Hand-over after the visit to the cell integrator

They build milling cells for pattern shops, model makers and composite trimmers. Every site differs in tools, material and room, so they want one arm that they can fit out themselves. The product is a floor-mounted six-axis milling robot arm: five axes place the cutter and the motor spindle is the sixth. They expect to take 60 a year.

What it has to do:
- Carry 130 kg, rated at the cutter's tip.
- Reach at least 2.4 m from the waist axis to the wrist centre.
- Turn at 100°/s at the waist, 90 at the shoulder, 100 at the elbow, 150 in roll and 150 in tilt.
- Cover at least ±150° at the waist, ±160° in roll and ±100° in tilt.
- Mill with 8 kW at 24,000 rpm. Their tool holders are HSK-A32.
- Follow the cutter into moulds: the head may be at most 380 mm wide along the tilt axis.
- Weigh under 1,500 kg without the cabinet, for the floors and cranes at their sites.

Safety:
- It must hold its full load in any pose when the power goes.
- A fitter must be able to free one axis at a time without drive power.
- If the waist, shoulder or elbow runs away at full speed, the arm itself must stop it. What is spent must be replaceable on site.

What it meets on site:
- Twelve bonded M20 studs on a circle of 860 mm.
- A separate 400 V cabinet. Its leads end in five M23 motor plugs and one size 10 B signal hood, with two 8 mm air hoses at 6 bar. The spindle's power, signal and water lines come from the cabinet too.
- Chips, fine dust and coolant mist, over long shifts.

They change spindles themselves. One fitter should manage it without opening a sealed drive.

---

**What the load asks of each axis**

The worst pose is the arm stretched level, with the cutter in line. Lengths are 1,190 mm from shoulder to elbow, 1,215 to the wrist and 263 to the tip.

- Shoulder: the load gives 130 × 9.81 × 2.67 = 3,400 N m. The arm's own weight adds about 4,300, so 7,700 in all.
- Elbow: 130 × 9.81 × 1.48 = 1,890 N m. Forearm, head and spindle add about 92 × 9.81 × 0.85 = 770, so about 2,650 in all.
- Roll and tilt: 130 × 9.81 × 0.263 = 335 N m.
- Waist: no gravity torque, but about 10 kN m of overturning moment and an inertia near 2,200 kg m² (estimate).

**Decisions**

1. *The spindle sits between the legs of a fork.* The tilt axis passes through the spindle's cradle, which keeps the tip 263 mm away. A spindle hung beyond the wrist, with its tip 200 mm further out, would ask 130 × 9.81 × 0.463 = 590 N m of a tilt reducer rated 466.

2. *A gas-charged hydraulic cylinder helps the shoulder.* A counterweight 0.6 m behind the axis would need 4,200 / (9.81 × 0.6) = 714 kg, which breaks the mass limit. The cylinder (63 bore, 36 rod) pulls 2,099 mm² × 9.1 MPa = 19 kN at 91 bar. On a lever of about 225 mm with the arm level, that is about 4,300 N m. I count on 4,200, so the drive carries 3,500. A pressure switch stops the robot if the gas is lost.

3. *Four cycloidal reducers and one strain wave reducer, all with their own main bearings.* Separate bearings would add seats and length to every joint.

| Axis | Ratio at the motor | Motor speed at full axis speed | Rated torque | Static need |
|---|---|---|---|---|
| Waist | 176 | 2,930 of 3,000 rpm | 4,000 N m | none |
| Shoulder | 192 | 2,880 of 3,000 | 4,500 | 3,500 |
| Elbow | 170 | 2,830 of 3,000 | 3,200 | 2,650 |
| Roll | 157.5 | 3,940 of 4,500 | 900 | 335 |
| Tilt | 166.7 | 4,170 of 4,500 | 466 | 335 |

   The three main motors give 27 N m and the two wrist motors 7. The waist's peak of 9,000 N m accelerates the arm at 9,000 / 2,200 = 4 rad/s². The waist's bearings are rated 24 kN m against 10. The roll's are rated 3.9 against about 2.1. At the shoulder a ball bearing in the arm's hub, on a trunnion from the near cheek, shares the load with the reducer.

4. *The waist motor stands off the axis.* A motor on the axis would block the cable way. A 24-tooth pinion drives a 96-tooth gear on a hollow reducer, and the cables rise through a 76.2 mm sleeve.

5. *The tilt motor lies across the fork, inside it.* On the tilt axis, outside one leg, it would reach 96 + 185 = 281 mm from the middle. With 165 on the other side that makes 446, against 380 allowed. A belt under one side cover takes the drive to the tilt axis instead.

6. *Iron below, aluminium beyond the elbow.* The base is cast iron; turret and upper arm are ductile iron. Elbow housing, forearm tube and fork are A356, because their weight acts on long levers. At the tube's thin end (218 outside, 10 wall) load and head put about 1.1 kN m, which gives 1,100,000 / 325,000 = 3.4 MPa, so stiffness and casting set the wall.

7. *Stops that are used up.* A rubber block alone would throw the arm back.
   - Waist: a loose S355 pin, 44.45 mm thick, bends at 41 kN on a radius of 308. Peak drive torque puts only 9,000 / 0.308 = 29 kN on it. It is drawn out through a hatch.
   - Shoulder and elbow: steel cups fold at about 76 kN. Peak torque puts at most 10,000 / 0.270 = 37 kN on the shoulder's and 7,500 / 0.168 = 45 kN on the elbow's. One screw holds each cup.

8. *Each brake has its own channel.* A small board in the base gives every brake a fuse. A release box on one motor socket frees that axis alone. The shoulder's brake holds 60 × 192 = 11,500 N m, more than the 7,700 without the cylinder.

**Keeping lines moving and dirt out**

- The arm's cables lie in a loose turn of about 1.2 m under the waist, which spreads the twist of ±165°.
- A conduit carries those for the outer axes across shoulder and elbow.
- The spindle's power, signal and water lines run outside in a three-axis chain, so its cables stay in one length and all of them can be renewed without stripping the waist. They enter the rear cap, pass along the forearm and roll in a U round the tilt axis.
- Four grease rooms have lip seals and O-rings. Gaskets close the head, and air purges the spindle's nose.

**How the pieces are made at 60 a year**

- Large hollow pieces and dished covers: sand cast, with 3 or 4 mm of stock on most machined faces. Patterns suit this volume and dies don't.
- Plates, sheet covers and brackets: laser cut, some folded. Bends need an inside radius and holes kept clear of it.
- Shafts, sleeves, pins and cups: turned. Seal tracks are hardened and ground.
- Gears: hobbed from 42CrMo4.
- Spindle cradle: milled from 7075, since its bores cross in one block.
- Cable guide and drum: nylon powder printing, for their lips and ribs.
- Bought: motors, reducers, spindle, cylinder, accumulator, belts, couplings, bearings, seals, chain clamps and connectors.

**Order of assembly**

1. Anchor the base; fit the stop pin, waist reducer and gear.
2. Lower the turret with its sleeve, then add the waist motor.
3. Hang in the upper arm; fit the shoulder reducer, trunnion, drum cover and motor.
4. Pin in the balancing cylinder without pressure, mount the accumulator and charge it.
5. Fit the elbow reducer, housing and motor, then the roll drive.
6. Screw on the forearm tube, rear cap, service plate and chain clamps, then pull in the cables and hoses.
7. Build the head on the bench, bolt it on, then insert the spindle.
8. Wire the connector panel outside the base, slide it in and close the covers.
9. Fill the grease rooms, set the axes' zeros with a pin gauge and mill a test piece.

**Check against the brief**

- Payload 130 kg: met for static torque on every axis. To be tested: the structure in motion and the slender cutter. Not met at the small HSK taper, which sees 1,275 × 0.109 = 139 N m at its face: the usual 5 kN of clamping holds that shut to about 5,000 × 0.016 = 80. An HSK-A50 with its usual 11 kN holds 11,000 × 0.025 = 275. Would the buyer take that, with new holders and a bigger spindle and head?
- Reach 2.4 m: met, 350 + 1,190 + 1,215 = 2,755 mm.
- Speeds: met by ratio and motor speed; the waist has 2% in hand. Lifting the full load at 90°/s takes 3,500 × 1.57 = 5.5 kW at the shoulder before losses, from a 5.7 kW motor. Losses take that into overload, so the motor's heating in frequent repeats of that move is to be worked out, then tested.
- Ranges: met, with ±165°, ±180° and ±110°.
- Spindle 8 kW, 24,000 rpm, HSK-A32: met by the bought unit.
- Head width 380 mm: met, 330 over both covers.
- Mass 1,500 kg: the links add up to about 1,310, which is the mass stated for floors and cranes. Inside the limit; to be weighed.
- Holding without power: met by brake torque at the shoulder, the worst axis, with 11,500 N m against 7,700.
- Freeing one axis: met, as each motor socket feeds one brake. A freed shoulder or elbow drops under load, so the arm must be slung first, and the release box must carry that warning.
- Runaway: not met. The shoulder's cup takes an estimated 3.14 kJ against 3.08, which is thin, and a drive still pushing over its 41 mm of fold adds 37 × 0.041 = 1.5 kJ. The elbow's takes 1.6 kJ over 22 mm, and there the push adds 45 × 0.022 = 1.0. The waist's pin bends some 35° before it stops the arm, even without that push. Stouter cups and a stouter pin must take both with margin, and then be tested; their lugs and seats grow too, and the bearings must stand the harder blow. The cups may not fold further, as the balancing cylinder reaches its end just past the present fold.
- Studs and cabinet leads: met, with twelve 22 mm holes on 860, five M23 sockets, one 10 B housing and two 8 mm air unions.
- Chips and mist: to be tested, once the rear cap and the roll's motor plate and belt cover have the gaskets they still lack. Long shifts: not shown; the life of reducers, bearings and belts must be worked out from the sites' loads and hours.
- Spindle change: met. Four M8 screws, two plugs and four hose fittings are all reached from outside; the spindle weighs about 18 kg.

Weak spots, none of which I accept:
- Only the controller limits the roll axis, and an overrun would wind up the 400 V cables inside it. It must get a fixed stop, for which the ±160° asked leaves 40°.
- The conduit has about 5 mm of slack and flexes on a radius near 58 mm at the ends of travel, where 140 is usual. It will need inspection and renewal. As it holds 400 V cables, it must get longer loops that never bend below 140 mm, and these will stand out further from the arm, so the spindle's chain outside them must move out too.
- The spindle's lines trail on the floor as the waist turns, so the integrator must keep that strip clear. They carry 400 V and can trip a fitter, so a rotary chain in a trough round the base must guide them, raised to let the other cabinet leads pass beneath, which takes floor room.

Open points, not yet in the model that follows:
- Stops (the roll's too), gaskets, conduit loops and floor chain: each holds up release.
- Taper: holds it up too, until the buyer answers and the head is drawn to suit.

design.py (build123d, millimetres) builds the pieces and their assembly, and ends with product, the parts list, where each made piece names the folder of its shop programs. Part 1 of 6:

FILE: design.py
import math
from collections import namedtuple
from functools import cache

from build123d import *


# ---------------------------------------------------------------- axes
SHOULDER = (350, 750)  # axis 2, ahead of axis 1 and above the floor
UPPER_LENGTH = 1190  # axis 2 to axis 3
FORE_LENGTH = 1215  # axis 3 to axis 5; axis 4 crosses both
LEAN = 23.5  # upper arm, forward of upright
DROOP = 31.3  # forearm, below level
WAIST_RANGE = (-165, 165)
SHOULDER_RANGE = (-45 - LEAN, 95 - LEAN)
ELBOW_RANGE = (-170, 50)  # 220 in all, so placed that the forward stop has folded before the rolled head can meet the arm
ROLL_RANGE = (-180, 180)  # the controller alone limits it
TILT_RANGE = (-110 - (90 - DROOP), 110 - (90 - DROOP))

STOCK = 4  # machining stock on castings
PILOT = 5  # depth of the recess that centres a reducer's output or a motor
PLAY = 0.04  # taken off a made shaft that slides into its bore
PILOT_PLAY = 0.1  # taken off a pilot that centres a flange
SEAT = 0.02  # taken off a bore that a bearing is pressed into
JOURNAL = 0.01  # added to a journal that a bearing is pressed on (k6), taken off where it floats (h6)
TIGHT = 0.1  # added to a sleeve that is pressed in
CLEAR = {3: 3.4, 4: 4.5, 5: 5.5, 6: 6.6, 8: 9, 10: 11, 12: 13.5, 16: 17.5, 20: 22}  # ISO 273, medium
PITCH = {3: 0.5, 4: 0.7, 5: 0.8, 6: 1, 8: 1.25, 10: 1.5, 12: 1.75, 16: 2, 20: 2.5}
TAP_DRILL = {3: 2.5, 4: 3.3, 5: 4.2, 6: 5, 8: 6.8, 10: 8.5, 12: 10.2, 16: 14, 20: 17.5}
HEAD = {3: 5.5, 4: 7, 5: 8.5, 6: 10, 8: 13, 10: 16, 12: 18, 16: 24}  # ISO 4762
SOCKET = {3: 2.5, 4: 3, 5: 4, 6: 5, 8: 6, 10: 8, 12: 10, 16: 14}
THROUGH = 3  # how far a tap runs past a through hole
EDGE_BREAK, BRUSHED = 0.5, 0.3  # cut edges that a hand meets: chamfered by a tool, or brushed on blanks too large to tumble
DRAIN = 8  # holes that hold the castings on the machine, and then drain them or are capped
RING_STEP = (5.4, 1.5)  # round a pilot: room for an O-ring of cord 2, squeezed by a quarter
GROOVE_DEPTH = 2.3  # in a face, for an O-ring of cord 3
DOWEL, DOWEL_LAND = (10, 26), 3  # half in each piece, between the floors of their holes; beside a pilot it is a diamond pin, which only clocks the link
ZERO_PIN = 8  # at the zero of an axis, the pins of its mastering gauge enter a reamed hole in each of the two links
CENTRE = ((0, 0),)


def polar(r, degrees, at=(0, 0)):
    return (at[0] + r * math.cos(math.radians(degrees)), at[1] + r * math.sin(math.radians(degrees)))


def circle_of(d, count, start=0, at=(0, 0), step=None):
    return tuple(polar(d / 2, start + k * (step or 360 / count), at) for k in range(count))


def corners(w, h, at=(0, 0)):
    return tuple((at[0] + i * w / 2, at[1] + j * h / 2) for i, j in ((1, 1), (-1, 1), (-1, -1), (1, -1)))


def shifted(points, at, turn=0):
    c, s = polar(1, turn)
    return tuple((at[0] + u * c - v * s, at[1] + u * s + v * c) for u, v in points)


# ---------------------------------------------------------------- bought drive units
# Servo motors, IEC 60072 flanges FF215 and FF115. The flange face is z = 0 and the shaft points to +z.
Servo = namedtuple("Servo", "square length pilot bolts screw shaft shaft_length key rotor stack")
MAIN_MOTOR = Servo(190, 260, 180, circle_of(215, 4, 45), 12, 32, 58, 10, 100, 110)
WRIST_MOTOR = Servo(105, 185, 95, circle_of(115, 4, 45), 8, 19, 40, 6, 56, 76)
COLLAR = 5  # the shaft's shoulder stands this far out of the flange
BRAKES = {MAIN_MOTOR: (60, 1.5), WRIST_MOTOR: (9, 0.6)}  # N m, A

# Reducers with their own main bearings. The output face is z = 0; case, flange and input are (front, back) below it.
Reducer = namedtuple("Reducer", "flange_d body_d out_d length case flange case_bolts case_screw out_bolts out_screw input_d bore input dowel")
WAIST_MOTOR_ANGLE = 135
WAIST = Reducer(500, 436, 400, 145, (-10, -140), (-40, -70), circle_of(468, 16, 11.25), 16,
                circle_of(320, 12, WAIST_MOTOR_ANGLE + 48, step=24), 16, 130, 94, (18, -145), circle_of(320, 1, WAIST_MOTOR_ANGLE + 180))
LIFT = Reducer(370, 320, 280, 140, (-8, -128), (-48, -76), circle_of(346, 16, 11.25), 12, circle_of(200, 12), 16, 84, 0, (-40, -142), circle_of(200, 1, 15))
BEND = Reducer(325, 284, 245, 125, (-8, -113), (-40, -65), circle_of(304, 16, 11.25), 10, circle_of(170, 9), 16, 50, 0, (12, -100), circle_of(170, 1, 180))
ROLL = Reducer(280, 240, 210, 90, (-8, -85), (-25, -45), circle_of(260, 16, 11.25), 10, circle_of(130, 12), 10, 90, 68, (-6, -108), circle_of(130, 1, 15))
TILT = Reducer(190, 156, 124, 45, (-6, -45), (-26, -38), circle_of(174, 12, 15), 6, circle_of(70, 8, 22.5), 10, 19, 0, (-26, -76), circle_of(100, 1))
CARRIER_SINK = 8  # counterbores for the screws that run through a carrier
TILT_SPIGOT = 40  # h7, on the output of reducer 5
# Reducer 5 is a unit with an input shaft, on a 6002 in its output and a 6905 in the boss of its case. The belt's 250 N load them with 95 and 345 N.
TILT_PILOT_BEARING, TILT_INPUT_BEARING, TILT_INPUT_SEAL, TILT_BOSS_D = (15, 32, 9), (25, 42, 9), (25, 35, 7), 52
TILT_PILOT_Z, TILT_INPUT_Z = -23, -51  # the rear faces of those bearings
TILT_BOSS_Z = TILT_INPUT_Z - TILT_INPUT_SEAL[2]

# Spur stages: module, teeth, face width
Spur = namedtuple("Spur", "module teeth width")
WAIST_GEAR, WAIST_PINION = Spur(2.5, 96, 25), Spur(2.5, 24, 27)
ROLL_GEAR, ROLL_PINION = Spur(1.5, 72, 16), Spur(1.5, 28, 20)
BACKLASH = 0.08
WAIST_GEAR_BOLTS, ROLL_GEAR_BOLTS = circle_of(115, 6), circle_of(79, 6)
WAIST_SEAL, INPUT_SEAL, ROLL_SEAL, LAYSHAFT_SEAL = (85, 110, 12), (BEND.input_d, 72, 8), (60, 80, 8), (25, 35, 7)  # lip seals of the four grease rooms
WAIST_RING, LIFT_RINGS, DRUM_RING, BEND_RING, DISC_RING = 384, (150, 240), 467, 216, 358  # bores of their O-rings in faces
SEAL_TRACK = 36  # length of a cable liner's ground end
# The inputs of reducers 2 and 3 have bearings of their own, so a coupling takes up what the pilots leave between them and their motors.
# Shoulder: 0.5 at worst, in an Oldham coupling that takes 1 and runs in the drum's grease.
OLDHAM_BORE, OLDHAM_FLANGE, OLDHAM_GAP, OLDHAM_SLIDER, OLDHAM_DOG, OLDHAM_BOLTS = 42, 10, 11, 10.2, 14, circle_of(64, 4, 45)
OLDHAM_HUB_D, OLDHAM_HUB, OLDHAM_DOG_H = 56, 28, 9
# Elbow: 0.25 at worst, which bends the slender drive shaft (260 N/mm) and the spider of a jaw coupling (1800 N/mm) with under 60 N.
JAW_D, JAW_HUB, JAW_GAP, JAW_SPIDER, JAW_ANGLE, DRIVE_END = 65, 35, 20, 15, 24, 22
# Belt stages, HTD 5M, 15 wide, good for 535 N. The roll's pulls 250 N at rated torque and 500 N at peak.
BELT_PITCH, BELT_WIDTH, SMALL_PULLEY, LARGE_PULLEY = 5, 15, 36, 60
ROLL_BELT, TILT_BELT = 710, 965
PULLEY_LENGTH, PULLEY_MIDDLE = 36, 26  # on a motor: from its hub's end
SHORT_PULLEY_LENGTH, SHORT_PULLEY_MIDDLE = 28, 11  # on the layshaft
CUPPED_PULLEY = (18, -2)  # on reducer 5, where its teeth reach back over the boss


def belt_span(length):
    """Distance between the pulleys' axes."""
    free = length - (SMALL_PULLEY + LARGE_PULLEY) * BELT_PITCH / 2
    step = (LARGE_PULLEY - SMALL_PULLEY) * BELT_PITCH / math.pi
    return (free + math.sqrt(free**2 - 2 * step**2)) / 4


# ---------------------------------------------------------------- stops of shoulder and elbow
# Each is a cup of mild steel with a polyurethane plug, and stands a drive's peak torque. In an overrun at full speed, reach and load it folds up
# at 76 kN, over 70% of its wall at most, and is then renewed. The shoulder's take 3.1 kJ and the elbow's 1.6
CUP_D, CUP_WALL, CUP_FLOOR, CUP_PAD, CUP_SCREW = 40, 3, 5, 4, 10
SHOULDER_STOP, ELBOW_STOP = 68, 40  # their heights, with the plug

# ---------------------------------------------------------------- base
FLANGE_D, FLANGE_T, DRUM_D, DRUM_H, BASE_WALL = 920, 28, 720, 285, 14
ANCHORS = circle_of(860, 12)  # M20 floor anchors
WAIST_FACE = 365  # output face of reducer 1
BASE_SEAT = WAIST_FACE + WAIST.flange[1]
PANEL_X, PANEL_Z, PANEL_W, PANEL_H, PANEL_T = 372, 160, 250, 200, 7.94
PANEL_BOLTS = tuple((y, PANEL_Z + z) for y in (-113, 113) for z in (-84, -42, 0, 42, 84))
WINDOW_W, WINDOW_H, GASKET_T = 196, 164, 2
MOTOR_SOCKETS = tuple((38 * k, 210) for k in range(-2, 3))  # M23, one for each motor with its brake
SIGNAL_SOCKET, SOCKET_BOLTS, SOCKET_CUTOUT = (38, 160), corners(83, 32), (65, 35)  # heavy-duty bulkhead housing, size 10 B
AIR_PORTS = ((-76, 160), (-42, 160))  # sealing air, tool release
TRAY_T, TRAY_Z, TRAY_LENGTH, TRAY_BEND = 4.76, 86, 290, 5
TRAY_BOLTS = ((-60, 116), (60, 116))
EARTH_STUD, STRAP_STUD, BASE_EARTHS, DECK_EARTH = (0, 116), (80, 116), circle_of(850, 2, 163, step=7), (66, 72)
BOARD_W, BOARD_L, BOARD_AT, BOARD_LIFT = 74, 90, (-295, 40), 10
BOARD_HOLES = corners(BOARD_L - 10, BOARD_W - 10)
CLIP_BOLTS, CLIP_HEIGHT = ((0, -30), (0, 30)), 27  # cable clamps
TRAY_CLIP, TRAY_CLIP_TURN = (-125, -25), -30
PAN_Z, PAN_T = 200, 11  # floor of the waist's grease room
GLIDE_D, GLIDE_RECESS, GLIDE_BOLTS = 738, 7, circle_of(714, 8, 22.5)  # the cables' loose turn lies on this plate
GLIDE_DRAINS, FOOT_DRAIN = circle_of(660, 4), ((150, 330), (332, 330))  # holes in the plate, and a groove under the flange
# Waist stop: a pin of S355 stands loose at the foot of a well, and the turret's lug meets it 120 above its socket, 2 degrees past the range.
# It bends at 4.9 kN m or 41 kN, a seventh of what shears it, and presses its socket with 100 MPa. It hardens to 6.5 kN m, so the 3.4 kJ of full speed and reach bend it 35 degrees,
# for which the well has room; it is then drawn out through a hatch in the platform, by the thread in its head
STOP_R, STOP_ANGLE, STOP_PIN, STOP_BORE, STOP_SOCKET, STOP_HEIGHT = 308, 60, 44.45, 45, 100, 46
WELL_DEPTH, WELL_MOUTH, WELL_FOOT = 110, (204, 60), (64, 55)
WELL_FLOOR, STOP_SLEEVE = DRUM_H - WELL_DEPTH, (43, 56, 40)
STOP_LUG = ((276, -34, 4), (360, -55, 4), (360, 55, 4), (276, 34, 4))  # its flanks push the pin along the well
STOP_AT, WAIST_ZERO = polar(STOP_R, STOP_ANGLE), circle_of(640, 1, 138)

# ---------------------------------------------------------------- turret
PLATFORM_D, SKIRT_Z, PLATFORM_Z, DECK_Z = 730, 293, 352, 442
CHEEK_Y, OUTRIGGER_Y, FAR_CHEEK_Y = (-265, -220), (-300, -205), (280, 350)
SHOULDER_D, SHOULDER_BORE, SHOULDER_RIM = 520, 456, 420
LIFT_FACE, LIFT_MOTOR_Y = 267, 463  # output face of reducer 2, flange of motor 2
DRUM_BOLTS = circle_of(496, 12, 15)
WAIST_MOTOR_AT = polar(WAIST_GEAR.module * (WAIST_GEAR.teeth + WAIST_PINION.teeth) / 2, WAIST_MOTOR_ANGLE)
WAIST_MOTOR_BOLTS = shifted(MAIN_MOTOR.bolts, WAIST_MOTOR_AT, WAIST_MOTOR_ANGLE)
WAIST_SLEEVE_D = 90
TRANSIT = (35, 76.2, 30)  # bore, seat and depth of the rubber plug that seals the cables into the sleeve
HATCH_ANGLE, HATCH_Z, HATCH_WINDOW, HATCH_PAD = 165, 381, (62, 150), (88, 190)  # over the stop pin with the waist at -105
HATCH_AT, HATCH_BOLTS = polar(STOP_R - 2, HATCH_ANGLE), ((0, -85), (0, 85))
TRUNNION_Y, TRUNNION_SEAT, TRUNNION_BOLTS = -268, 110, circle_of(144, 12)
DECK_D, MOTOR_PAD_D, TRUNNION_BOSS_D, PIVOT_BOSS_D = 346, 244, 184, 84
TRUNNION_PLAY = 1  # the trunnion centres itself in its bearing, and its screws (12.9, 50 kN each) then hold 90 kN by friction on the bare faces
SUPPORT_BEARING = (80, 140, 26)  # 6216
HORN = ((-102, 862), (-42, 802))  # the face that carries the rear stop, which the arm meets 1 degree past the range
HORN_BUFFER = Pos((HORN[0][0] + HORN[1][0]) / 2, sum(CHEEK_Y) / 2, (HORN[0][1] + HORN[1][1]) / 2) * Rot(0, 45, 0)
# Forward stop of the shoulder: a cup on a lug of the hub meets a post on the far cheek, 1 degree past the range
FRONT_STOP_R, FRONT_STOP_Y, FRONT_LUG_ANGLE = 270, (206, 262), 315
FRONT_POST_ANGLE = FRONT_LUG_ANGLE - LEAN - SHOULDER_RANGE[1] - 1
SHOULDER_ZERO = ((0, 140),)
CONDUIT_PORT, CONDUIT_TURN, CONDUIT_WINDOW, CONDUIT_BOLTS = (182, 428), 62, (72, 44), corners(60, 66)
CONDUIT_PLATE_T, CONDUIT_PLATE_BOLTS = 4.76, corners(100, 116, CONDUIT_PORT)
TURRET_PLUGS = ((356, 464), (392, 420))
RATING_PLATE = (-66, 622)
RATING_BOLTS = shifted(((0, -28), (0, 28)), RATING_PLATE)
DECK_CLIP, DECK_CLIP_TURN, CHEEK_GLAND = (62, -88), -30, (48, 470)
SWITCH_CLIP = (-84, -61)
MAST_BOLTS, MAST_T, MAST_H, MAST_BEND = ((94, 0), (122, 0)), 6.35, 143, 8
CLAMP_BOLTS, CLAMP_HEIGHT, CLAMP_FOOT, CHAIN_D = ((0, -45), (0, 45)), 55, 15.5, 64
TURRET_CLAMPS = (((-474, 394), 12), ((42, 512), 12))  # place and slope

# ---------------------------------------------------------------- balancer
# Nitrogen at 60 bar; oil at 75 bar with the arm upright, 91 at full stroke. It takes 4200 of the shoulder's 7700 N m, and leaves the drive 3500 at most.
# Under 65 bar a switch stops the robot; the shoulder's brake alone holds 11500 N m.
PIVOT, BALANCER_Y, PIVOT_PIN, ROD_PIN = (-528, 482), -130, 45, 35
LEVER_R, LEVER_ANGLE = 240, 191  # from the arm's front; upright, its pin lies behind the cheek's hole
LEVER = polar(LEVER_R, LEVER_ANGLE)
LEVER_HALF, EYE_HALF = 46, 18
ROD_EYE = polar(LEVER_R, LEVER_ANGLE - LEAN, SHOULDER)
PIN_DISTANCE = math.dist(PIVOT, ROD_EYE)
BOTTLE_D, BOTTLE_Z, PIPE_Z = 168, 170, 70
VALVE_BLOCK_BOLTS = corners(70, 44, (5, 0))
CYLINDER_HEAD, CYLINDER_HEAD_BOLTS = 92, ((500, -20), (500, 20))
BAND_X, BAND_HEIGHT, BAND_ANGLE, BAND_BOLTS = 400, 100, 45, ((-26, 0), (26, 0))  # clamp round the accumulator's shell, its foot below on the far side
KEEPER_T = 6.35

# ---------------------------------------------------------------- upper arm: origin on axis 2, z along it, x to its front
BEAM_Y, FOOT_Y = (-388, -246), (-200, 262)
BELLY_Y, BELLY_Z = -160, (607, 742, 838)  # the box is as deep as forearm and chain allow over the elbow's range
BEAM_START, FOOT_HALF, NECK_HALF, ARM_WALL = 290, 182, 142, 11
HUB_D, HUB_NEAR = 372, -206
ANVIL, ANVIL_T = ((-190, 280), (-70, 280), (-70, 306, 6), (-144, 400, 10), (-190, 400)), 22  # a gusset inside the box, where it meets the rear stop
HUB_RIBS, HUB_RIB_T = (-50, 10, 70, 130), 26
FEED_PAD_ANGLE, FEED_PAD_R, FEED_PAD_W = -33, 148, 40  # inside the hub; the ribs are fed through it as they freeze
ELBOW_D, ELBOW_RIM, DISC_T = 400, -394, 4.76  # the elbow's drum is flush with the box
BEND_FACE = -247  # output face of reducer 3
ELBOW_AT = (0, UPPER_LENGTH)
DISC_BOLTS = circle_of(381, 12)
# Elbow stops: a cup on each of two lugs of the housing meets a block on the arm, 1 degree past the range
ELBOW_STOP_R, ELBOW_STOP_Y = 168, (-236, -186)
ELBOW_BLOCK_ANGLE, ELBOW_STOP_SPREAD = -36, 25.5  # from the arm's front; from the block's middle to a lug that meets it
ELBOW_LUGS = [(ELBOW_BLOCK_ANGLE + DROOP - LEAN + end + way * (ELBOW_STOP_SPREAD + 1), way) for end, way in zip(ELBOW_RANGE, (-1, 1))]
COVER_Y, COVER_T, COVER_Z, COVER_HALF, COVER_WING = -474, 1.9, (318, 985), (88, 64), 112
ARM_CLAMPS = (345, 955)
CLAMP_PLATE_T, CONDUIT_D, CONDUIT_Y = 6.35, 40.5, -434
CORE_WINDOWS = ((0, 500), (0, 700))

# ---------------------------------------------------------------- elbow housing and forearm: origin on axis 3, x along axis 4
HOUSING_D, CAP_D, BELL_D, HOUSING_WALL = 290, 330, 316, 10
HOUSING_REAR, HOUSING_FRONT, CAP_H = -285, 283, 32
BEND_MOTOR_Y, ROLL_FACE = 150, 290
LAYSHAFT_AT = (0, -ROLL_GEAR.module * (ROLL_GEAR.teeth + ROLL_PINION.teeth) / 2)
LAYSHAFT_BEARING = (20, 42, 12)  # 6004
ROLL_MOTOR_AT = (0, LAYSHAFT_AT[1] - belt_span(ROLL_BELT))
MOTOR_PLATE_T = 9.53
ROLL_MOTOR_X = HOUSING_REAR - MOTOR_PLATE_T
ROLL_BELT_X = ROLL_MOTOR_X + COLLAR + PULLEY_MIDDLE
LAYSHAFT_SEATS = (ROLL_BELT_X + SHORT_PULLEY_MIDDLE, 152)  # outer faces of its two bearings
ROLL_PINION_LENGTH, WAIST_PINION_LENGTH = 35, 56
ROLL_PLATE_BOLTS = corners(128, 130, (0, -250))
BELT_WINDOW, BELT_COVER_BOLTS = (0, -214), ((-47, 0), (47, 0))  # to guide the belt on and gauge its tension
CAP_BOLTS, CAP_CLAMP = circle_of(308, 6), (-5, -50)
CAP_GLANDS, GLAND_HOLE = ((14, 90), (98, -25)), 40.5
FLOW_SWITCH_AT, FLOW_SWITCH_BOLTS = (-92, 40), ((0, -29), (0, 29))  # on the cap, in the return of the cooling water
SERVICE_Z, SERVICE_T, SERVICE_BOLTS = 162, 9.53, corners(290, 140, (55, 0))
TOP_CLAMP, TOP_CLAMP_TURN = (-25, -150), -31
HOOD_AT, HOOD_SIZE, HOOD_T = (132, 30), (170, 232, 22), 1.52
VALVES_AT, VALVE_BOLTS = (195, 268), ((-62, 0), (62, 0))  # under the plate
OUTLET_X, OUTLET_Y, OUTLET_Z, OUTLET_T, OUTLET_BEND, OUTLET_REACH = 284, -162, 82, 6.35, 11, 299
OUTLET_BOLTS = ((232, 44), (264, 44))
TUBE_ROOT_D, TUBE_TIP_D, TUBE_FLANGE_D, TUBE_FLANGE_T, TUBE_WALL, TUBE_FLOOR = 274, 218, 268, 22, 10, 22
ROLL_SLEEVE_D = 65
TUBE_PLUG = (82, 136)  # along the tube, and round it

# ---------------------------------------------------------------- head
HEAD_ROOT, HEAD_R, HEAD_SPIGOT = 760, 112, 178
HEAD_BOLTS = tuple(polar(121, way * angle + half) for half in (0, 180) for way in (1, -1) for angle in (45, 55))
HEAD_DOWEL, TIE_BAR_BOLTS = circle_of(208, 1, 50), ((-60, -22), (-60, 22))
FORK_HALF, SLOT_HALF, SLOT_START = 96, 74, 922
WRIST_AT = (FORE_LENGTH, 0)
SIDE_COVER_H, SIDE_COVER_INSET, SIDE_COVER_WALL, SIDE_COVER_SEAT = 68, 24, 5, 10
SIDE_BOLTS = ((HEAD_ROOT + 10, 0), *((x, z) for x in (790, 905, 1032, 1160) for z in (-103, 103)), *circle_of(208, 2, -52, WRIST_AT, 104))
SIDE_GASKET_T, SIDE_RELIEF, FORK_WINDOW, FORK_EARTH = 1.2, TILT.flange_d + 4, (852, -10), (975, 10)
TILT_MOTOR_AT = (FORE_LENGTH - belt_span(TILT_BELT), 0)
TILT_PLATE_BOLTS = corners(84, 144)
CRADLE_HALF, CRADLE_W, CRADLE_H, CRADLE_PORT = 70, 146, 132, 90
CRADLE_SEAL = (100, 115, 9)  # shuts the spindle's bore toward the cutter
TILT_BEARING, TILT_TRUNNION_BOLTS = (150, 176, 13), circle_of(116, 4, 45)
TILT_STOP_BOLTS, TILT_STOP_ANGLE = ((-109, -28), (-109, 28)), 113
SPINDLE_D, SPINDLE_TOP, SPINDLE_NOSE, HOLDER_END, TOOL_TIP = 100, 180, -150, -215, -263
SPINDLE_BOLTS = corners(100, 100)
# Its shaft runs in hybrid angular-contact bearings 7008 (static rating 11 kN each): a pair at the nose, and one behind the rotor.
# The rated load at the cutter, in motion, puts 4 kN on the pair and 2.3 on the other
SPINDLE_BEARING, SPINDLE_SEATS = (40, 68, 15), (-94, -77, 80)
# The spindle's lines pass the fork unbroken. Under the far cover a plastic guide leads them half round axis 5, clear of the stop; then they roll in a U
# of radius 64 on to a drum, 86 across. They dive through the trunnion, and leave the cradle by a sealed entry for the spindle's head
LINES_D, LINES_Y = 19, FORK_HALF + 33
GUIDE_Y, GUIDE_FLOOR, GUIDE_H, GUIDE_WALL, GUIDE_LIP = FORK_HALF + 20, 3, 26, 2, 11
GUIDE_R, GUIDE_RIB_R, GUIDE_RUN, GUIDE_TAIL = 88, 66.5, 130, 210  # rim and rib round axis 5; from the axis to the U's rear wall and to the guide's end
GUIDE_LEGS, GUIDE_SEAT = ((-200, -76), (-170, 76), (-90, -76), (-90, 76)), 8
GUIDE_SLEEVE, DRUM_SLEEVE = (CLEAR[6], 10, GUIDE_SEAT), (4.2, 5.5, 6.5)  # steel, in each leg, so that the screws don't clamp the nylon
GUIDE_COLLAR = (14, 1.5)
GUIDE_SLANT = 45  # the guide is printed across the diagonal of a chamber 165 square
DRUM_R, DRUM_BORE, DRUM_TIE, DRUM_WRAP, DRUM_LEGS = 43, 80, 60, 220, circle_of(114, 4)
ENTRY_AT, ENTRY_HOLE, ENTRY_T, ENTRY_BOLTS = (42, 0), 34, 17, ((0, -27), (0, 27))

UPPER = Pos(SHOULDER[0], 0, SHOULDER[1]) * Rot(0, LEAN, 0)
FORE = UPPER * Pos(0, 0, UPPER_LENGTH) * Rot(0, DROOP - LEAN, 0)
WRIST = FORE * Pos(FORE_LENGTH, 0, 0) * Rot(0, -DROOP, 0)
BALANCER = Pos(PIVOT[0], BALANCER_Y, PIVOT[1]) * Rot(0, -math.degrees(math.atan2(ROD_EYE[1] - PIVOT[1], ROD_EYE[0] - PIVOT[0])), 0)

# ================================================================ features
UP = (Align.CENTER, Align.CENTER, Align.MIN)
DOWN = (Align.CENTER, Align.CENTER, Align.MAX)

# Machined features. side: where the tool comes from; level: the finished face on that axis; points: on the other two axes.
Facing = namedtuple("Facing", "side level d inner points stock", defaults=(0, CENTRE, STOCK + 1))
Pad = namedtuple("Pad", "side level w h points stock", defaults=(CENTRE, STOCK + 1))
Bore = namedtuple("Bore", "side level d depth inner points lead", defaults=(0, CENTRE, 1))
Rim = namedtuple("Rim", "side level d points arc", defaults=(CENTRE, (0, 360)))  # the broken edge round a face
Keyseat = namedtuple("Keyseat", "side level width depth points")
Drilled = namedtuple("Drilled", "side level d depth points flat", defaults=(False,))
Tapped = namedtuple("Tapped", "side level size depth points fine", defaults=(0,))
Reamed = namedtuple("Reamed", "side level d depth points")
PAD_CORNER = 10
REAM_STOCK, REAM_RUN_OUT = 0.2, 0.5  # the drill before a reamer is so much thinner, and goes so much deeper
CUP_TAP = Tapped("+Z", 0, CUP_SCREW, 17, CENTRE)


def spot(side, level, point=(0, 0), turn=0):
    """A place on a face, with z pointing out of it; turn is counted from the first to the second of the other axes."""
    axis, sign = "XYZ".index(side[1]), 1 if side[0] == "+" else -1

    def spread(pair, along):
        return (*pair[:axis], along, *pair[axis:])

    return Plane(spread(point, level), spread(polar(1, turn), 0), spread((0, 0), sign)).location


def spots(side, level, points, frame=Location()):
    return [frame * spot(side, level, point) for point in points]


def outline(points):
    """A polygon; a third number rounds that corner."""
    area = sum(a[0] * b[1] - a[1] * b[0] for a, b in zip(points, [*points[1:], points[0]]))
    with BuildSketch() as sketch:
        Polygon(*[p[:2] for p in (points if area > 0 else points[::-1])], align=None)
        for u, v, radius in (p for p in points if len(p) > 2):
            fillet(sketch.vertices().sort_by_distance((u, v, 0))[0], radius)
    return sketch.sketch


def turned(profile, place=None):
    """A profile of (radius, z), revolved about z."""
    with BuildPart() as body:
        with BuildSketch(Plane.XZ):
            add(outline(profile))
        revolve(axis=Axis.Z)
    return place * body.part if place else body.part


def slab(axis, span, points, edge=0):
    """An outline on the other two axes, drawn along that axis over span, with rounded edges."""
    side = {"X": "+X", "Y": "-Y", "Z": "+Z"}[axis]
    plane = Plane(spot(side, max(span) if axis == "Y" else min(span)))
    with BuildPart() as body:
        with BuildSketch(plane):
            add(outline(points))
        extrude(amount=abs(span[1] - span[0]))
        if edge:
            ends = body.faces().filter_by(plane)
            fillet([e for face in ends for e in face.edges()], edge)
    return body.part


def barrel(axis, span, d, at=(0, 0), edge=0):
    """A cylinder along that axis over span."""
    with BuildPart() as body:
        with Locations(spot("+" + axis, min(span), at)):
            Cylinder(d / 2, abs(span[1] - span[0]), align=UP)
        if edge:
            fillet(body.edges().filter_by(GeomType.CIRCLE), edge)
    return body.part


def rounded(w, h, radius, at=(0, 0), turn=0):
    return [(*p, radius) for p in shifted(corners(w, h), at, turn)]


def tap_pitch(feature):
    return feature.fine or PITCH[feature.size]


def tap_drill(feature):
    return feature.size - feature.fine if feature.fine else TAP_DRILL[feature.size]


def tap_drill_depth(feature):
    return feature.depth + 4.5 * tap_pitch(feature)


def port(side, level, wall, points):
    """For a taper plug DIN 906 M10 x 1."""
    return Tapped(side, level, 10, wall + THROUGH, points, 1)


def groove(side, level, bore, points=CENTRE):
    """For an O-ring of that bore and cord 3."""
    return Bore(side, level, bore + 7, GROOVE_DEPTH, bore - 1, points, 0)


def dowel_holes(side, level, points):
    return Reamed(side, level, DOWEL[0], DOWEL[1] / 2, points)


def stop_lug(span, angle, way, points, at=(0, 0)):
    """Its outline is (along the radius at that angle, round the y axis that way)."""
    return slab("Y", span, [(*shifted([(r, way * t)], at, angle)[0], *corner) for r, t, *corner in points], 3)


def stop_face(span, angle, way, r):
    """Where a buffer stands on the radial face of such a lug."""
    x, z = polar(r, angle)
    return Pos(x, sum(span) / 2, z) * Rot(0, 90 + 90 * way - angle, 0)


def cutter(f):
    """What one feature takes away, at the origin, with the tool above it."""
    with BuildPart() as cut:
        if isinstance(f, Facing):
            add(turned([(f.inner / 2, 0), (f.d / 2, 0), (f.d / 2, f.stock), (f.inner / 2, f.stock)]))
        elif isinstance(f, Pad):
            add(slab("Z", (0, f.stock), rounded(f.w, f.h, PAD_CORNER)))
        elif isinstance(f, Bore):
            mouth = [(f.d / 2, -f.lead), (f.d / 2 + f.lead, 0)] if f.lead else [(f.d / 2, 0)]
            add(turned([(f.inner / 2, -f.depth), (f.d / 2, -f.depth), *mouth, (f.inner / 2, 0)]))
        elif isinstance(f, Rim):
            with BuildSketch(Plane.XZ.rotated((0, 0, f.arc[0]))):
                add(outline([(f.d / 2 - 2 * EDGE_BREAK, EDGE_BREAK), (f.d / 2 + EDGE_BREAK, -2 * EDGE_BREAK), (f.d / 2 + EDGE_BREAK, EDGE_BREAK)]))
            revolve(axis=Axis.Z, revolution_arc=f.arc[1] - f.arc[0])
        elif isinstance(f, Drilled):
            add(turned([(0, -f.depth - (0 if f.flat else 0.3 * f.d)), (f.d / 2, -f.depth), (f.d / 2, 0), (0, 0)]))
        elif isinstance(f, Reamed):
            core, deep = (f.d - REAM_STOCK) / 2, f.depth + REAM_RUN_OUT
            add(turned([(0, -deep), (core, -deep), (core, -f.depth), (f.d / 2, -f.depth), (f.d / 2, 0), (0, 0)]))
        else:
            core, deep = tap_drill(f) / 2, tap_drill_depth(f)
            add(turned([(0, -deep - 0.6 * core), (core, -deep), (core, -f.depth), (f.size / 2, -f.depth), (f.size / 2, 0), (0, 0)]))
    return cut.part


def cutters(f):
    """What one feature takes away, in its places."""
    if isinstance(f, Keyseat):
        a, b = f.points
        turn = math.degrees(math.atan2(b[1] - a[1], b[0] - a[0]))
        with BuildPart() as seat:
            with BuildSketch(Plane(spot(f.side, f.level, ((a[0] + b[0]) / 2, (a[1] + b[1]) / 2), turn))):
                SlotCenterToCenter(math.dist(a, b), f.width)
            extrude(amount=-f.depth)
        return [seat.part]
    tool = cutter(f).solid()
    return [place * tool for place in spots(f.side, f.level, f.points)]


def machined(blank, features):
    """The blank with its faces and seats cut, then its holes."""
    with BuildPart() as piece:
        add(blank)
        for kinds in ((Facing, Pad), (Bore, Keyseat), Rim, (Drilled, Tapped, Reamed)):
            if tools := [tool for f in features if isinstance(f, kinds) for tool in cutters(f)]:
                add(tools, mode=Mode.SUBTRACT)
    return piece.part


# Sheet metal: a flat outline (anticlockwise), holes (u, v, d), windows, and flanges folded from an edge a to b.
# A flange's holes are (along the edge, beyond the bend, d); a positive angle folds up. edge: how far the edges of outline and windows are broken.
Sheet = namedtuple("Sheet", "t outline holes windows flanges edge", defaults=((), (), (), 0))
Flange = namedtuple("Flange", "a b angle radius length holes", defaults=((),))


def holes_of(points, d):
    return tuple((*p, d) for p in points)


def cut_edges(flat, folds):
    """Where the two skins of a flat meet its outline and windows. Screw holes are left out, and so are the folds, given by their middles."""
    edges = [edge for skin in flat.faces().filter_by(Plane.XY) for edge in skin.edges() if not (edge.is_closed and edge.radius < CLEAR[20] / 2)]
    return [edge for edge in edges if all(math.hypot((edge @ 0.5).X - fold.X, (edge @ 0.5).Y - fold.Y) > 0.1 for fold in folds)]


def sheet_piece(sheet):
    t = sheet.t
    with BuildPart() as piece:
        with BuildSketch():
            if isinstance(sheet.outline, (int, float)):
                Circle(sheet.outline / 2)
            else:
                add(outline(sheet.outline))
            for window in sheet.windows:
                add(outline(window), mode=Mode.SUBTRACT)
            for u, v, d in sheet.holes:
                with Locations((u, v)):
                    Circle(d / 2, mode=Mode.SUBTRACT)
        extrude(amount=t)
        if sheet.edge:
            chamfer(cut_edges(piece.part, [(Vector(*f.a) + Vector(*f.b)) / 2 for f in sheet.flanges]), sheet.edge)
        for f in sheet.flanges:
            start, along = Vector(*f.a), Vector(*f.b) - Vector(*f.a)
            out = along.normalized().cross(Vector(0, 0, 1))
            hinge = Axis(start + Vector(0, 0, t + f.radius), -along) if f.angle > 0 else Axis(start - Vector(0, 0, f.radius), along)
            with BuildSketch(Plane(start, along, out)) as section:
                Rectangle(along.length, t, align=Align.MIN)
                if sheet.edge:
                    chamfer(section.vertices(), sheet.edge)
            revolve(axis=hinge, revolution_arc=abs(f.angle))
            with BuildPart(mode=Mode.PRIVATE) as leg:
                with BuildSketch(Plane(start + Vector(0, 0, t), along, (0, 0, -1))):
                    Rectangle(along.length, f.length, align=Align.MIN)
                    for u, v, d in f.holes:
                        with Locations((u, v)):
                            Circle(d / 2, mode=Mode.SUBTRACT)
                extrude(amount=t)
                if sheet.edge:
                    chamfer(cut_edges(leg.part, [start + along / 2]), sheet.edge)
            add(leg.part.rotate(hinge, abs(f.angle)))
    return piece.part


# ================================================================ base
def stop_well(wall):
    """The room in which the waist's stop pin bends, with that wall round it."""
    with BuildPart() as well:
        for z, (length, width) in ((WELL_FLOOR - wall, WELL_FOOT), (DRUM_H, WELL_MOUTH)):
            with BuildSketch(Plane(spot("+Z", z, polar(STOP_R - 3, STOP_ANGLE), STOP_ANGLE + 90))):
                RectangleRounded(length + 2 * wall, width + 3 * wall, 26)
        loft(ruled=True)
    return well.part


def stop_core():
    """The pin's socket as it is cast, to be drilled out."""
    return barrel("Z", (WELL_FLOOR - STOP_SOCKET, WELL_FLOOR), STOP_BORE - 2 * STOCK, STOP_AT)


@cache
def base_outside():
    r, drum = FLANGE_D / 2, DRUM_D / 2
    with BuildPart() as body:
        add(turned([(0, -STOCK), (r, -STOCK), (r - 1, FLANGE_T, 4), (drum + 2, FLANGE_T, 10), (drum - 4, DRUM_H, 6),
                    (268, DRUM_H, 5), (260, BASE_SEAT + STOCK), (0, BASE_SEAT + STOCK)]))
        with BuildSketch(Plane.XY.offset(FLANGE_T - 2)):  # bosses for the connector plate and the service cover
            RectangleRounded(2 * (PANEL_X - GASKET_T), PANEL_W + 18, 8)
        extrude(amount=PANEL_Z + PANEL_H / 2 + 10 - FLANGE_T)
        add([stop_well(0), stop_core()], mode=Mode.SUBTRACT)
    return body.part


@cache
def base_room():
    """The cable room, and over it the waist's grease room."""
    inner, mouth, floor = DRUM_D / 2 - BASE_WALL, WAIST.body_d / 2 - STOCK, PAN_Z + PAN_T
    with BuildPart() as room:
        add(turned([(0, -50), (inner + 3, -50), (inner - 4, DRUM_H - 20, 12), (253, DRUM_H - 20, 8), (251, 242, 6), (235, 234, 6), (234, PAN_Z, 12), (76, PAN_Z, 6),
                    (66, PAN_Z - 8, 3), (41, PAN_Z - 8), (41, floor + STOCK), (64, floor + STOCK), (68, floor, 3), (mouth + 9, floor, 4), (mouth + 9, 240, 4), (mouth, 248),
                    (mouth - 2, BASE_SEAT + 40), (0, BASE_SEAT + 40)]))
        add([stop_well(BASE_WALL), slab("Z", (245, DRUM_H), rounded(40, 130, 8, polar(245, STOP_ANGLE), STOP_ANGLE))], mode=Mode.SUBTRACT)  # the well is tied to the reducer's seat
        add(slab("Z", (WELL_FLOOR - STOP_SOCKET - 22, WELL_FLOOR + 12), rounded(112, 100, 30, polar(STOP_R + 12, STOP_ANGLE), STOP_ANGLE), 8), mode=Mode.SUBTRACT)  # the stop pin's socket
        add([slab("X", (way * (inner - 30), way * (PANEL_X + 40)), rounded(WINDOW_W, WINDOW_H, 8, (0, PANEL_Z))) for way in (1, -1)])
    return room.part


BASE_JIG = [Drilled("+Z", DRUM_H, DRAIN, 24, circle_of(620, 6, 30))]
BASE_CUTS = [
    Facing("-Z", 0, FLANGE_D + 4, DRUM_D - 40),
    Bore("-Z", 0, GLIDE_D + 2, GLIDE_RECESS, DRUM_D - 40, lead=0),
    Keyseat("-Z", 0, 10, 3, FOOT_DRAIN),
    Tapped("-Z", GLIDE_RECESS, 5, 10, GLIDE_BOLTS),
    Drilled("-Z", 0, CLEAR[20], FLANGE_T + 2, ANCHORS),
    Facing("+Z", BASE_SEAT, 532, WAIST.body_d - 20),
    Bore("+Z", BASE_SEAT, WAIST.body_d, 53, WAIST.body_d - 44, lead=0),
    Bore("+Z", BASE_SEAT, WAIST.body_d + RING_STEP[0], RING_STEP[1], WAIST.body_d - 36, lead=0),
    Facing("+Z", PAN_Z + PAN_T, 140, 70),
    Bore("+Z", PAN_Z + PAN_T, WAIST_SEAL[1], WAIST_SEAL[2], 60),
    Bore("+Z", PAN_Z + PAN_T - WAIST_SEAL[2], WAIST_SEAL[0] + 5, 8, 50, lead=0),
    Facing("+Z", FLANGE_T - 2, 42, 0, ANCHORS + BASE_EARTHS, 3),
    Reamed("+Z", DRUM_H, ZERO_PIN, 12, WAIST_ZERO),
    Tapped("+Z", BASE_SEAT, 16, 31, WAIST.case_bolts),
]
BASE_DRAIN = port("-Z", PAN_Z, PAN_T, ((200, 0),))  # reached through the service cover
BASE_TAPS = [BASE_DRAIN, Tapped("+Z", FLANGE_T - 2, 6, 15, BASE_EARTHS), Drilled("+Z", WELL_FLOOR, STOP_BORE, STOP_SOCKET, (STOP_AT,))]
WELL_DRAIN_AT, WELL_DRAIN = Rot(0, 0, STOP_ANGLE) * spot("+X", DRUM_D / 2 + 1, (0, WELL_FLOOR - STOP_SOCKET - 9)), Drilled("+Z", 0.5, DRAIN, DRUM_D / 2 - STOP_R, CENTRE)
BASE_PANELS = [Tapped(side, x, 6, 15, PANEL_BOLTS) for side, x in (("-X", GASKET_T - PANEL_X), ("+X", PANEL_X - GASKET_T))]
STOP_PIN_R, STOP_PIN_TOP = STOP_PIN / 2, WELL_DEPTH + STOP_HEIGHT
STOP_PIN_FOOT = -STOP_SOCKET - 0.3 * (STOP_BORE - STOP_PIN)  # its chamfer stands on the cone that the drill leaves
STOP_PIN_PROFILE = [(0, STOP_PIN_FOOT - 3), (STOP_PIN_R - 5, STOP_PIN_FOOT - 3), (STOP_PIN_R, STOP_PIN_FOOT), (STOP_PIN_R, STOP_PIN_TOP - 2), (STOP_PIN_R - 2, STOP_PIN_TOP), (0, STOP_PIN_TOP)]
STOP_PIN_CUTS = [Tapped("+Z", STOP_PIN_TOP, 10, 16, CENTRE)]


def make_stop_pin():
    return machined(turned(STOP_PIN_PROFILE), STOP_PIN_CUTS)


def make_base():
    with BuildPart() as base:
        add(machined(base_outside() - base_room(), BASE_JIG + BASE_CUTS + BASE_PANELS + BASE_TAPS))
        add([WELL_DRAIN_AT * tool for tool in cutters(WELL_DRAIN)], mode=Mode.SUBTRACT)
    return base.part


GLIDE_PLATE = Sheet(3.04, GLIDE_D, holes_of(GLIDE_BOLTS, 6) + holes_of(GLIDE_DRAINS, DRAIN))
PANEL = rounded(PANEL_W, PANEL_H, 8, (0, PANEL_Z))
SERVICE_COVER = Sheet(PANEL_T, PANEL, holes_of(PANEL_BOLTS, 7))
PANEL_GASKET = Sheet(GASKET_T + 0.3, PANEL, holes_of(PANEL_BOLTS, 7), [rounded(WINDOW_W + 4, WINDOW_H + 4, 8, (0, PANEL_Z))])
CONNECTOR_PLATE = Sheet(PANEL_T, PANEL, holes_of(PANEL_BOLTS, 7), [rounded(*SOCKET_CUTOUT, 3, SIGNAL_SOCKET)])
CONNECTOR_PLATE_TAPS = [Tapped("+Z", PANEL_T, size, PANEL_T + THROUGH, points, fine) for size, points, fine in (
    (4, shifted(SOCKET_BOLTS, SIGNAL_SOCKET), 0), (6, (*TRAY_BOLTS, EARTH_STUD, STRAP_STUD), 0), (16, AIR_PORTS, 1.5), (20, MOTOR_SOCKETS, 1.5))]
TRAY_EDGE, TRAY_RISE = -PANEL_X + TRAY_T + TRAY_BEND, TRAY_Z + TRAY_T + TRAY_BEND
TRAY = Sheet(TRAY_T, [(TRAY_EDGE, -92), (TRAY_LENGTH - PANEL_X, -92, 10), (TRAY_LENGTH - PANEL_X, 92, 10), (TRAY_EDGE, 92)], flanges=[
    Flange((TRAY_EDGE, 92), (TRAY_EDGE, -92), 90, TRAY_BEND, 36, [(92 - y, z - TRAY_RISE, 7) for y, z in (*TRAY_BOLTS, EARTH_STUD, STRAP_STUD)])])
TRAY_TAPS = [Tapped("+Z", TRAY_T, 3, TRAY_T + THROUGH, shifted(BOARD_HOLES, BOARD_AT)), Tapped("+Z", TRAY_T, 6, TRAY_T + THROUGH, shifted(CLIP_BOLTS, TRAY_CLIP, TRAY_CLIP_TURN))]


def make_glide_plate():
    return sheet_piece(GLIDE_PLATE)


def make_service_cover():
    return sheet_piece(SERVICE_COVER)


def make_panel_gasket():
    return sheet_piece(PANEL_GASKET)


def make_connector_plate():
    return machined(sheet_piece(CONNECTOR_PLATE), CONNECTOR_PLATE_TAPS)


def make_cable_tray():
    return machined(sheet_piece(TRAY), TRAY_TAPS)


def make_brake_board():
    return sheet_piece(Sheet(1.6, corners(BOARD_L, BOARD_W), holes_of(BOARD_HOLES, 3.2)))


# ================================================================ turret
@cache
def turret_outside():
    r = PLATFORM_D / 2
    with BuildPart() as body:
        add(turned([(0, SKIRT_Z), (r, SKIRT_Z, 3), (r - 2, PLATFORM_Z, 8), (284, PLATFORM_Z, 8), (276, 379, 8), (194, 379, 10),
                    (184, DECK_Z - 4, 6), (DECK_D / 2 + 1, DECK_Z - 4), (DECK_D / 2 - 1, DECK_Z + STOCK), (0, DECK_Z + STOCK)]))
        add(slab("Z", (370, DECK_Z - 5), rounded(214, 214, 50, WAIST_MOTOR_AT, WAIST_MOTOR_ANGLE), 5))
        add(barrel("Z", (372, DECK_Z + STOCK), MOTOR_PAD_D, WAIST_MOTOR_AT))
        add(slab("Z", (PLATFORM_Z - 8, HATCH_Z), rounded(*HATCH_PAD, 30, HATCH_AT, HATCH_ANGLE)))
        # near cheek with its horn and nose
        add(slab("Y", CHEEK_Y, [(-150, 340), (-176, 776, 14), (*HORN[0], 8), HORN[1], (-10, 770, 20), (250, 935, 120), (470, 900, 125),
                                (505, 730, 125), (446, 668, 60), (408, 490, 60), (432, 392, 30), (300, 340, 20)], 6))
        add(barrel("Y", (TRUNNION_Y - STOCK, CHEEK_Y[0] + 10), TRUNNION_BOSS_D, SHOULDER))
        # outrigger
        add(slab("Y", OUTRIGGER_Y, [(-590, 478, 30), (-560, 534, 30), (-128, 570, 200), (120, 584, 200), (320, 650, 20), (246, 344, 20),
                                    (-220, 344, 100), (-310, 322, 100), (-490, 324, 14)], 8))
        add(barrel("Y", (OUTRIGGER_Y[0] - STOCK - 2, BALANCER_Y - 51 + STOCK), PIVOT_BOSS_D, PIVOT))
        # far cheek and reducer drum
        add(slab("Y", FAR_CHEEK_Y, [(-225, 338, 12), (-170, 570, 80), (190, 945, 20), (340, 900, 20), (296, 338, 20)], 8))
        add(turned([(0, FAR_CHEEK_Y[0] - 2), (SHOULDER_D / 2 - 12, FAR_CHEEK_Y[0] - 2, 14), (SHOULDER_D / 2 - 10, SHOULDER_RIM - 36, 5),
                    (SHOULDER_D / 2, SHOULDER_RIM - 32, 4), (SHOULDER_D / 2, SHOULDER_RIM + STOCK), (0, SHOULDER_RIM + STOCK)], spot("+Y", 0, SHOULDER)))
        face = SHOULDER_STOP
        add(stop_lug((FRONT_STOP_Y[0], FAR_CHEEK_Y[0] + 10), FRONT_POST_ANGLE, -1, [(222, face, 4), (298, face, 4), (286, face + 50, 12), (246, face + 64, 12), (222, face + 40, 12)], SHOULDER))
        # front wall and its sloping apron
        add(slab("Z", (338, 452), [(300, -240), (388, -240), (388, 205, 30), (290, 315), (255, 300), (362, 190, 20), (362, -205, 15), (300, -225)], 0))
        add(barrel("Z", (SKIRT_Z + 16, 450), 484, (200, 0)) & slab("Y", (-270, 270), [(290, 280), (480, 280), (480, 290), (384, 446), (370, 446), (370, 350), (290, 350)]))
    return body.part

@cache
def turret_rooms():
    """Under the platform, in the drum, and the pockets of outrigger and far cheek."""
    with BuildPart() as under:
        add(turned([(0, 250), (351, 250), (349, 336, 8), (268, 336, 6), (262, 364, 6), (226, 364), (222, WAIST_FACE - PILOT - STOCK),
                    (140, WAIST_FACE - PILOT - STOCK), (138, 420, 8), (41, 420), (41, 470), (0, 470)]))
        add([barrel("Z", (300, 470), 74, WAIST_MOTOR_AT), barrel("Z", (386, 418), 180, WAIST_MOTOR_AT, 8)])
        add([barrel("Z", (409, 430), 32, at, 3) for at in WAIST_MOTOR_BOLTS[::3]], mode=Mode.SUBTRACT)  # keep the motor's threads blind
        add([slab("Z", (409, 430), rounded(76, 38, 16, polar(126, angle), angle), 3) for angle in (WAIST_MOTOR_ANGLE - 45, WAIST_MOTOR_ANGLE + 45)],
            mode=Mode.SUBTRACT)  # the two inner bosses run into the bolt ring, which feeds them
        add(slab("Z", (SKIRT_Z + 2, 340), [(*shifted([p[:2]], (0, 0), STOP_ANGLE + 180)[0], p[2]) for p in STOP_LUG]), mode=Mode.SUBTRACT)  # stop lug
        add(barrel("Z", (250, 440), 456, (200, 0)) & slab("Y", (-270, 270), [(384, 250), (470, 250), (470, 278), (384, 418, 4)]))
        add(slab("Z", (SKIRT_Z, HATCH_Z + 5), rounded(*HATCH_WINDOW, 20, polar(STOP_R, HATCH_ANGLE), HATCH_ANGLE)))
    seat = LIFT_FACE - LIFT.flange[0]
    drum = turned([(0, 270), (LIFT.body_d / 2 - STOCK, 270), (LIFT.body_d / 2 - STOCK, seat + STOCK), (188, seat + STOCK), (194, seat - 10, 3),
                   (SHOULDER_BORE / 2 + 5, seat - 10, 10), (SHOULDER_BORE / 2 + 5, SHOULDER_RIM - 46), (SHOULDER_BORE / 2 - STOCK, SHOULDER_RIM - 16),
                   (SHOULDER_BORE / 2 - STOCK, 450), (0, 450)], spot("+Y", 0, SHOULDER))
    with BuildPart() as pockets:
        for pocket in ([(-450, 345, 14), (-450, 524, 14), (-335, 534, 14), (-335, 345, 14)], [(-320, 358, 14), (-320, 536, 14), (-160, 550, 14), (-160, 362, 14)],
                       [(-135, 390, 14), (-135, 535, 14), (-15, 540, 14), (-15, 390, 14)], [(90, 390, 14), (90, 566, 14), (290, 622, 14), (228, 390, 14)]):
            add(slab("Y", (OUTRIGGER_Y[0] + 18, OUTRIGGER_Y[1] + 8), pocket, 6))
        for pocket in ([(-565, 476, 10), (-546, 515, 10), (-466, 522, 10), (-466, 350, 7), (-481, 350, 7)], [(1, 390, 14), (1, 541, 14), (74, 546, 14), (74, 390, 14)]):
            add(slab("Y", (OUTRIGGER_Y[0] + 28, OUTRIGGER_Y[1] + 8), pocket, 6) - barrel("Y", (-300, -150), PIVOT_BOSS_D, PIVOT))  # behind the chain clamps
        add(barrel("Y", (BALANCER_Y - 118, BALANCER_Y), PIVOT_PIN - 2 * STOCK, PIVOT))
        add(slab("Y", (CHEEK_Y[0] + 22, CHEEK_Y[1] + 8), [(-142, 592, 14), (-153, 750, 14), (-10, 744, 20), (250, 900, 14), (240, 750, 200), (262, 664, 14), (120, 606, 200)], 6))
        add(slab("Y", (-310, -270), rounded(CONDUIT_WINDOW[0] + 6, CONDUIT_WINDOW[1] + 6, 16, CONDUIT_PORT, CONDUIT_TURN)))
        add(barrel("Y", (-280, -210), 70, polar(LEVER_R, LEVER_ANGLE, SHOULDER)))  # way in for the balancer's pin
        for pocket in ([(-190, 372, 14), (-148, 555, 30), (-50, 658, 14), (-50, 372, 14)], [(-32, 372, 14), (-32, 676, 14), (86, 816, 14), (95, 372, 14)],
                       [(113, 372, 14), (104, 668, 8), (176, 558, 60), (272, 496, 14), (268, 372, 14)]):
            add(slab("Y", (FAR_CHEEK_Y[0] + 20, 380), pocket, 6))
    return under.part, drum, pockets.part


LIFT_SEAT = LIFT_FACE - LIFT.flange[0]
PIVOT_FACES = (OUTRIGGER_Y[0] - 2, BALANCER_Y - 51)
TURRET_CLAMP_BOLTS = [p for at, turn in TURRET_CLAMPS for p in shifted(CLAMP_BOLTS, at, turn)]
DRUM_FLOOR, DRUM_PLUGS = LIFT_SEAT - 10, circle_of(420, 7, -60, SHOULDER, 22)  # fixture holes, plugged afterwards
TURRET_JIG = [
    Drilled("+Z", PLATFORM_Z, DRAIN, 19, (*circle_of(640, 4, -31, step=7), *circle_of(640, 2, 10, step=14), *circle_of(640, 3, 188, step=9))),
    Drilled("+Y", DRUM_FLOOR, TAP_DRILL[10], 30, DRUM_PLUGS),
    Drilled("-Y", OUTRIGGER_Y[0], DRAIN, 21, ((-420, 370), (-365, 370))),
]
TURRET_CUTS = [
    Facing("-Z", WAIST_FACE - PILOT, 456, 264),
    Bore("-Z", WAIST_FACE - PILOT, WAIST.out_d, PILOT, 264),
    groove("-Z", WAIST_FACE, WAIST_RING),
    dowel_holes("-Z", WAIST_FACE, WAIST.dowel),
    Drilled("-Z", WAIST_FACE, CLEAR[16], DECK_Z + STOCK - WAIST_FACE + 1, WAIST.out_bolts),
    Facing("+Z", DECK_Z, 350, 70),
    Facing("+Z", DECK_Z, 250, 60, (WAIST_MOTOR_AT,)),
    Rim("+Z", DECK_Z, DECK_D, CENTRE, (WAIST_MOTOR_ANGLE + 45, WAIST_MOTOR_ANGLE + 315)),
    Rim("+Z", DECK_Z, MOTOR_PAD_D, (WAIST_MOTOR_AT,), (WAIST_MOTOR_ANGLE - 99, WAIST_MOTOR_ANGLE + 99)),
    Bore("+Z", DECK_Z, WAIST_SLEEVE_D, 24, 50),
    Bore("+Z", DECK_Z, MAIN_MOTOR.pilot, PILOT, 60, (WAIST_MOTOR_AT,)),
    Tapped("+Z", DECK_Z, 12, 17, WAIST_MOTOR_BOLTS),
    Tapped("+Z", DECK_Z, 6, 13, (*MAST_BOLTS, DECK_EARTH, *shifted(CLIP_BOLTS, DECK_CLIP, DECK_CLIP_TURN), *shifted(CLIP_BOLTS, SWITCH_CLIP))),
    Facing("+Y", SHOULDER_RIM, SHOULDER_D + 4, SHOULDER_BORE - 14, (SHOULDER,)),
    Bore("+Y", SHOULDER_RIM, SHOULDER_BORE, 32, SHOULDER_BORE - 44, (SHOULDER,)),
    Facing("+Y", LIFT_SEAT, 384, LIFT.body_d - 14, (SHOULDER,)),
    Bore("+Y", LIFT_SEAT, LIFT.body_d, 39, LIFT.body_d - 44, (SHOULDER,), 0),
    Bore("+Y", LIFT_SEAT, LIFT.body_d + RING_STEP[0], RING_STEP[1], LIFT.body_d - 36, (SHOULDER,), 0),
    Tapped("+Y", LIFT_SEAT, 12, 23, shifted(LIFT.case_bolts, SHOULDER)),
    Tapped("+Y", SHOULDER_RIM, 10, 19, shifted(DRUM_BOLTS, SHOULDER)),
    Bore("+Y", FAR_CHEEK_Y[0] + 20, GLAND_HOLE, 21, 0, (CHEEK_GLAND,), 0),
    Facing("+Y", PIVOT_FACES[1], 90, 0, (PIVOT,)),
    Facing("-Y", TRUNNION_Y, 190, 0, (SHOULDER,)),
    Rim("-Y", TRUNNION_Y, TRUNNION_BOSS_D, (SHOULDER,)),
    Bore("-Y", TRUNNION_Y, TRUNNION_SEAT, 50, 0, (SHOULDER,)),
    Tapped("-Y", TRUNNION_Y, 10, 24, shifted(TRUNNION_BOLTS, SHOULDER)),
    Facing("-Y", PIVOT_FACES[0], 90, 0, (PIVOT,)),
    *(Rim(side, y, PIVOT_BOSS_D, (PIVOT,)) for side, y in zip(("-Y", "+Y"), PIVOT_FACES)),
    Bore("+Y", PIVOT_FACES[1], PIVOT_PIN, 70, 0, (PIVOT,)),
    Drilled("-Y", PIVOT_FACES[0], CLEAR[16], 54, (PIVOT,)),
]
TURRET_PORTS = [port("+Y", DRUM_FLOOR, 27, DRUM_PLUGS), port("+Z", DECK_Z, 22, circle_of(220, 2, 48, step=200))]  # fill and vent
TURRET_TAPS = [
    Tapped("-Y", OUTRIGGER_Y[0], 8, 19, TURRET_CLAMP_BOLTS),
    Tapped("-Y", OUTRIGGER_Y[0], 5, 9, CONDUIT_PLATE_BOLTS),
    Tapped("-Y", CHEEK_Y[0], 4, 8, RATING_BOLTS),
    Tapped("-Y", CHEEK_Y[0], 20, 22, TURRET_PLUGS),  # for the transport bracket
    Tapped("+Z", HATCH_Z, 6, 13, shifted(HATCH_BOLTS, HATCH_AT, HATCH_ANGLE)),
    Reamed("+Z", PLATFORM_Z, ZERO_PIN, 18, WAIST_ZERO),
    Reamed("-Y", CHEEK_Y[0], ZERO_PIN, CHEEK_Y[1] - CHEEK_Y[0] + 2, shifted(SHOULDER_ZERO, SHOULDER)),
    *TURRET_PORTS,
]


def make_turret():
    with BuildPart() as turret:
        add(machined(turret_outside().cut(*turret_rooms()), TURRET_JIG + TURRET_CUTS + TURRET_TAPS))
        add(HORN_BUFFER * cutter(CUP_TAP), mode=Mode.SUBTRACT)
    return turret.part


DRUM_COVER_T, DRUM_DISH, DRUM_COVER_H, DRUM_SPIGOT = 18, 24, LIFT_MOTOR_Y - SHOULDER_RIM, SHOULDER_BORE - PILOT_PLAY


@cache
def drum_cover_casting():
    r, spigot, top = SHOULDER_D / 2, SHOULDER_BORE / 2, DRUM_COVER_H + STOCK
    with BuildPart() as body:
        add(turned([(0, DRUM_DISH), (116, DRUM_DISH, 20), (160, 4, 20), (spigot - 16, 4, 5), (spigot - 13, -8), (spigot + 3, -8), (spigot + STOCK, -STOCK), (r, -STOCK),
                    (r - 1, DRUM_COVER_T + 2, 5), (165, DRUM_COVER_T + 2, 15), (128, top - 8, 6), (124, top), (0, top)]))
        add([barrel("Z", (10, 28), 30, at, 3) for at in MAIN_MOTOR.bolts])  # keep the motor's threads blind
    return body.part


DRUM_COVER_JIG = [Drilled("+Z", DRUM_COVER_T + 2, TAP_DRILL[10], 19, circle_of(380, 4))]
DRUM_COVER_CUTS = [
    Facing("-Z", 0, SHOULDER_D + 4, DRUM_SPIGOT, stock=9),
    groove("-Z", 0, DRUM_RING),
    Facing("+Z", DRUM_COVER_H, 258),
    Bore("+Z", DRUM_COVER_H, MAIN_MOTOR.pilot, PILOT),
    Bore("+Z", DRUM_COVER_H - PILOT, LIFT.input_d + 20, 16, lead=0),
    Facing("+Z", DRUM_COVER_T, 21, 0, DRUM_BOLTS, 3),
    Drilled("+Z", DRUM_COVER_T, CLEAR[10], DRUM_COVER_T + 1, DRUM_BOLTS),
    Tapped("+Z", DRUM_COVER_H, 12, 17, MAIN_MOTOR.bolts),
]
DRUM_COVER_TAPS = [port("+Z", DRUM_COVER_T + 2, 17, DRUM_COVER_JIG[0].points)]  # fill, drain and level plugs


def make_drum_cover():
    return machined(drum_cover_casting(), DRUM_COVER_CUTS + DRUM_COVER_TAPS)


# Turned pieces are profiles of (radius, z), anticlockwise from the inner end of the lower face.
TRUNNION_STEP, TRUNNION_R = TRUNNION_Y - HUB_NEAR, (SUPPORT_BEARING[0] - JOURNAL) / 2  # the reducer locates the arm, so this bearing floats
SHOULDER_TRUNNION = [(0, TRUNNION_STEP - 26), (39, TRUNNION_STEP - 26), (TRUNNION_R, TRUNNION_STEP - 25), (TRUNNION_R, TRUNNION_STEP + 1), (47, TRUNNION_STEP + 1), (47, -48),
                     (53.5, -48), ((TRUNNION_SEAT - TRUNNION_PLAY) / 2, -47), ((TRUNNION_SEAT - TRUNNION_PLAY) / 2, 0), (87 - EDGE_BREAK, 0), (87, EDGE_BREAK), (87, 16), (83, 20), (0, 20)]
SHOULDER_TRUNNION_CUTS = [Bore("+Z", 20, 18, 11, 0, TRUNNION_BOLTS, EDGE_BREAK), Drilled("+Z", 9, CLEAR[10] + TRUNNION_PLAY / 2, 10, TRUNNION_BOLTS)]


def make_shoulder_trunnion():
    return machined(turned(SHOULDER_TRUNNION), SHOULDER_TRUNNION_CUTS)
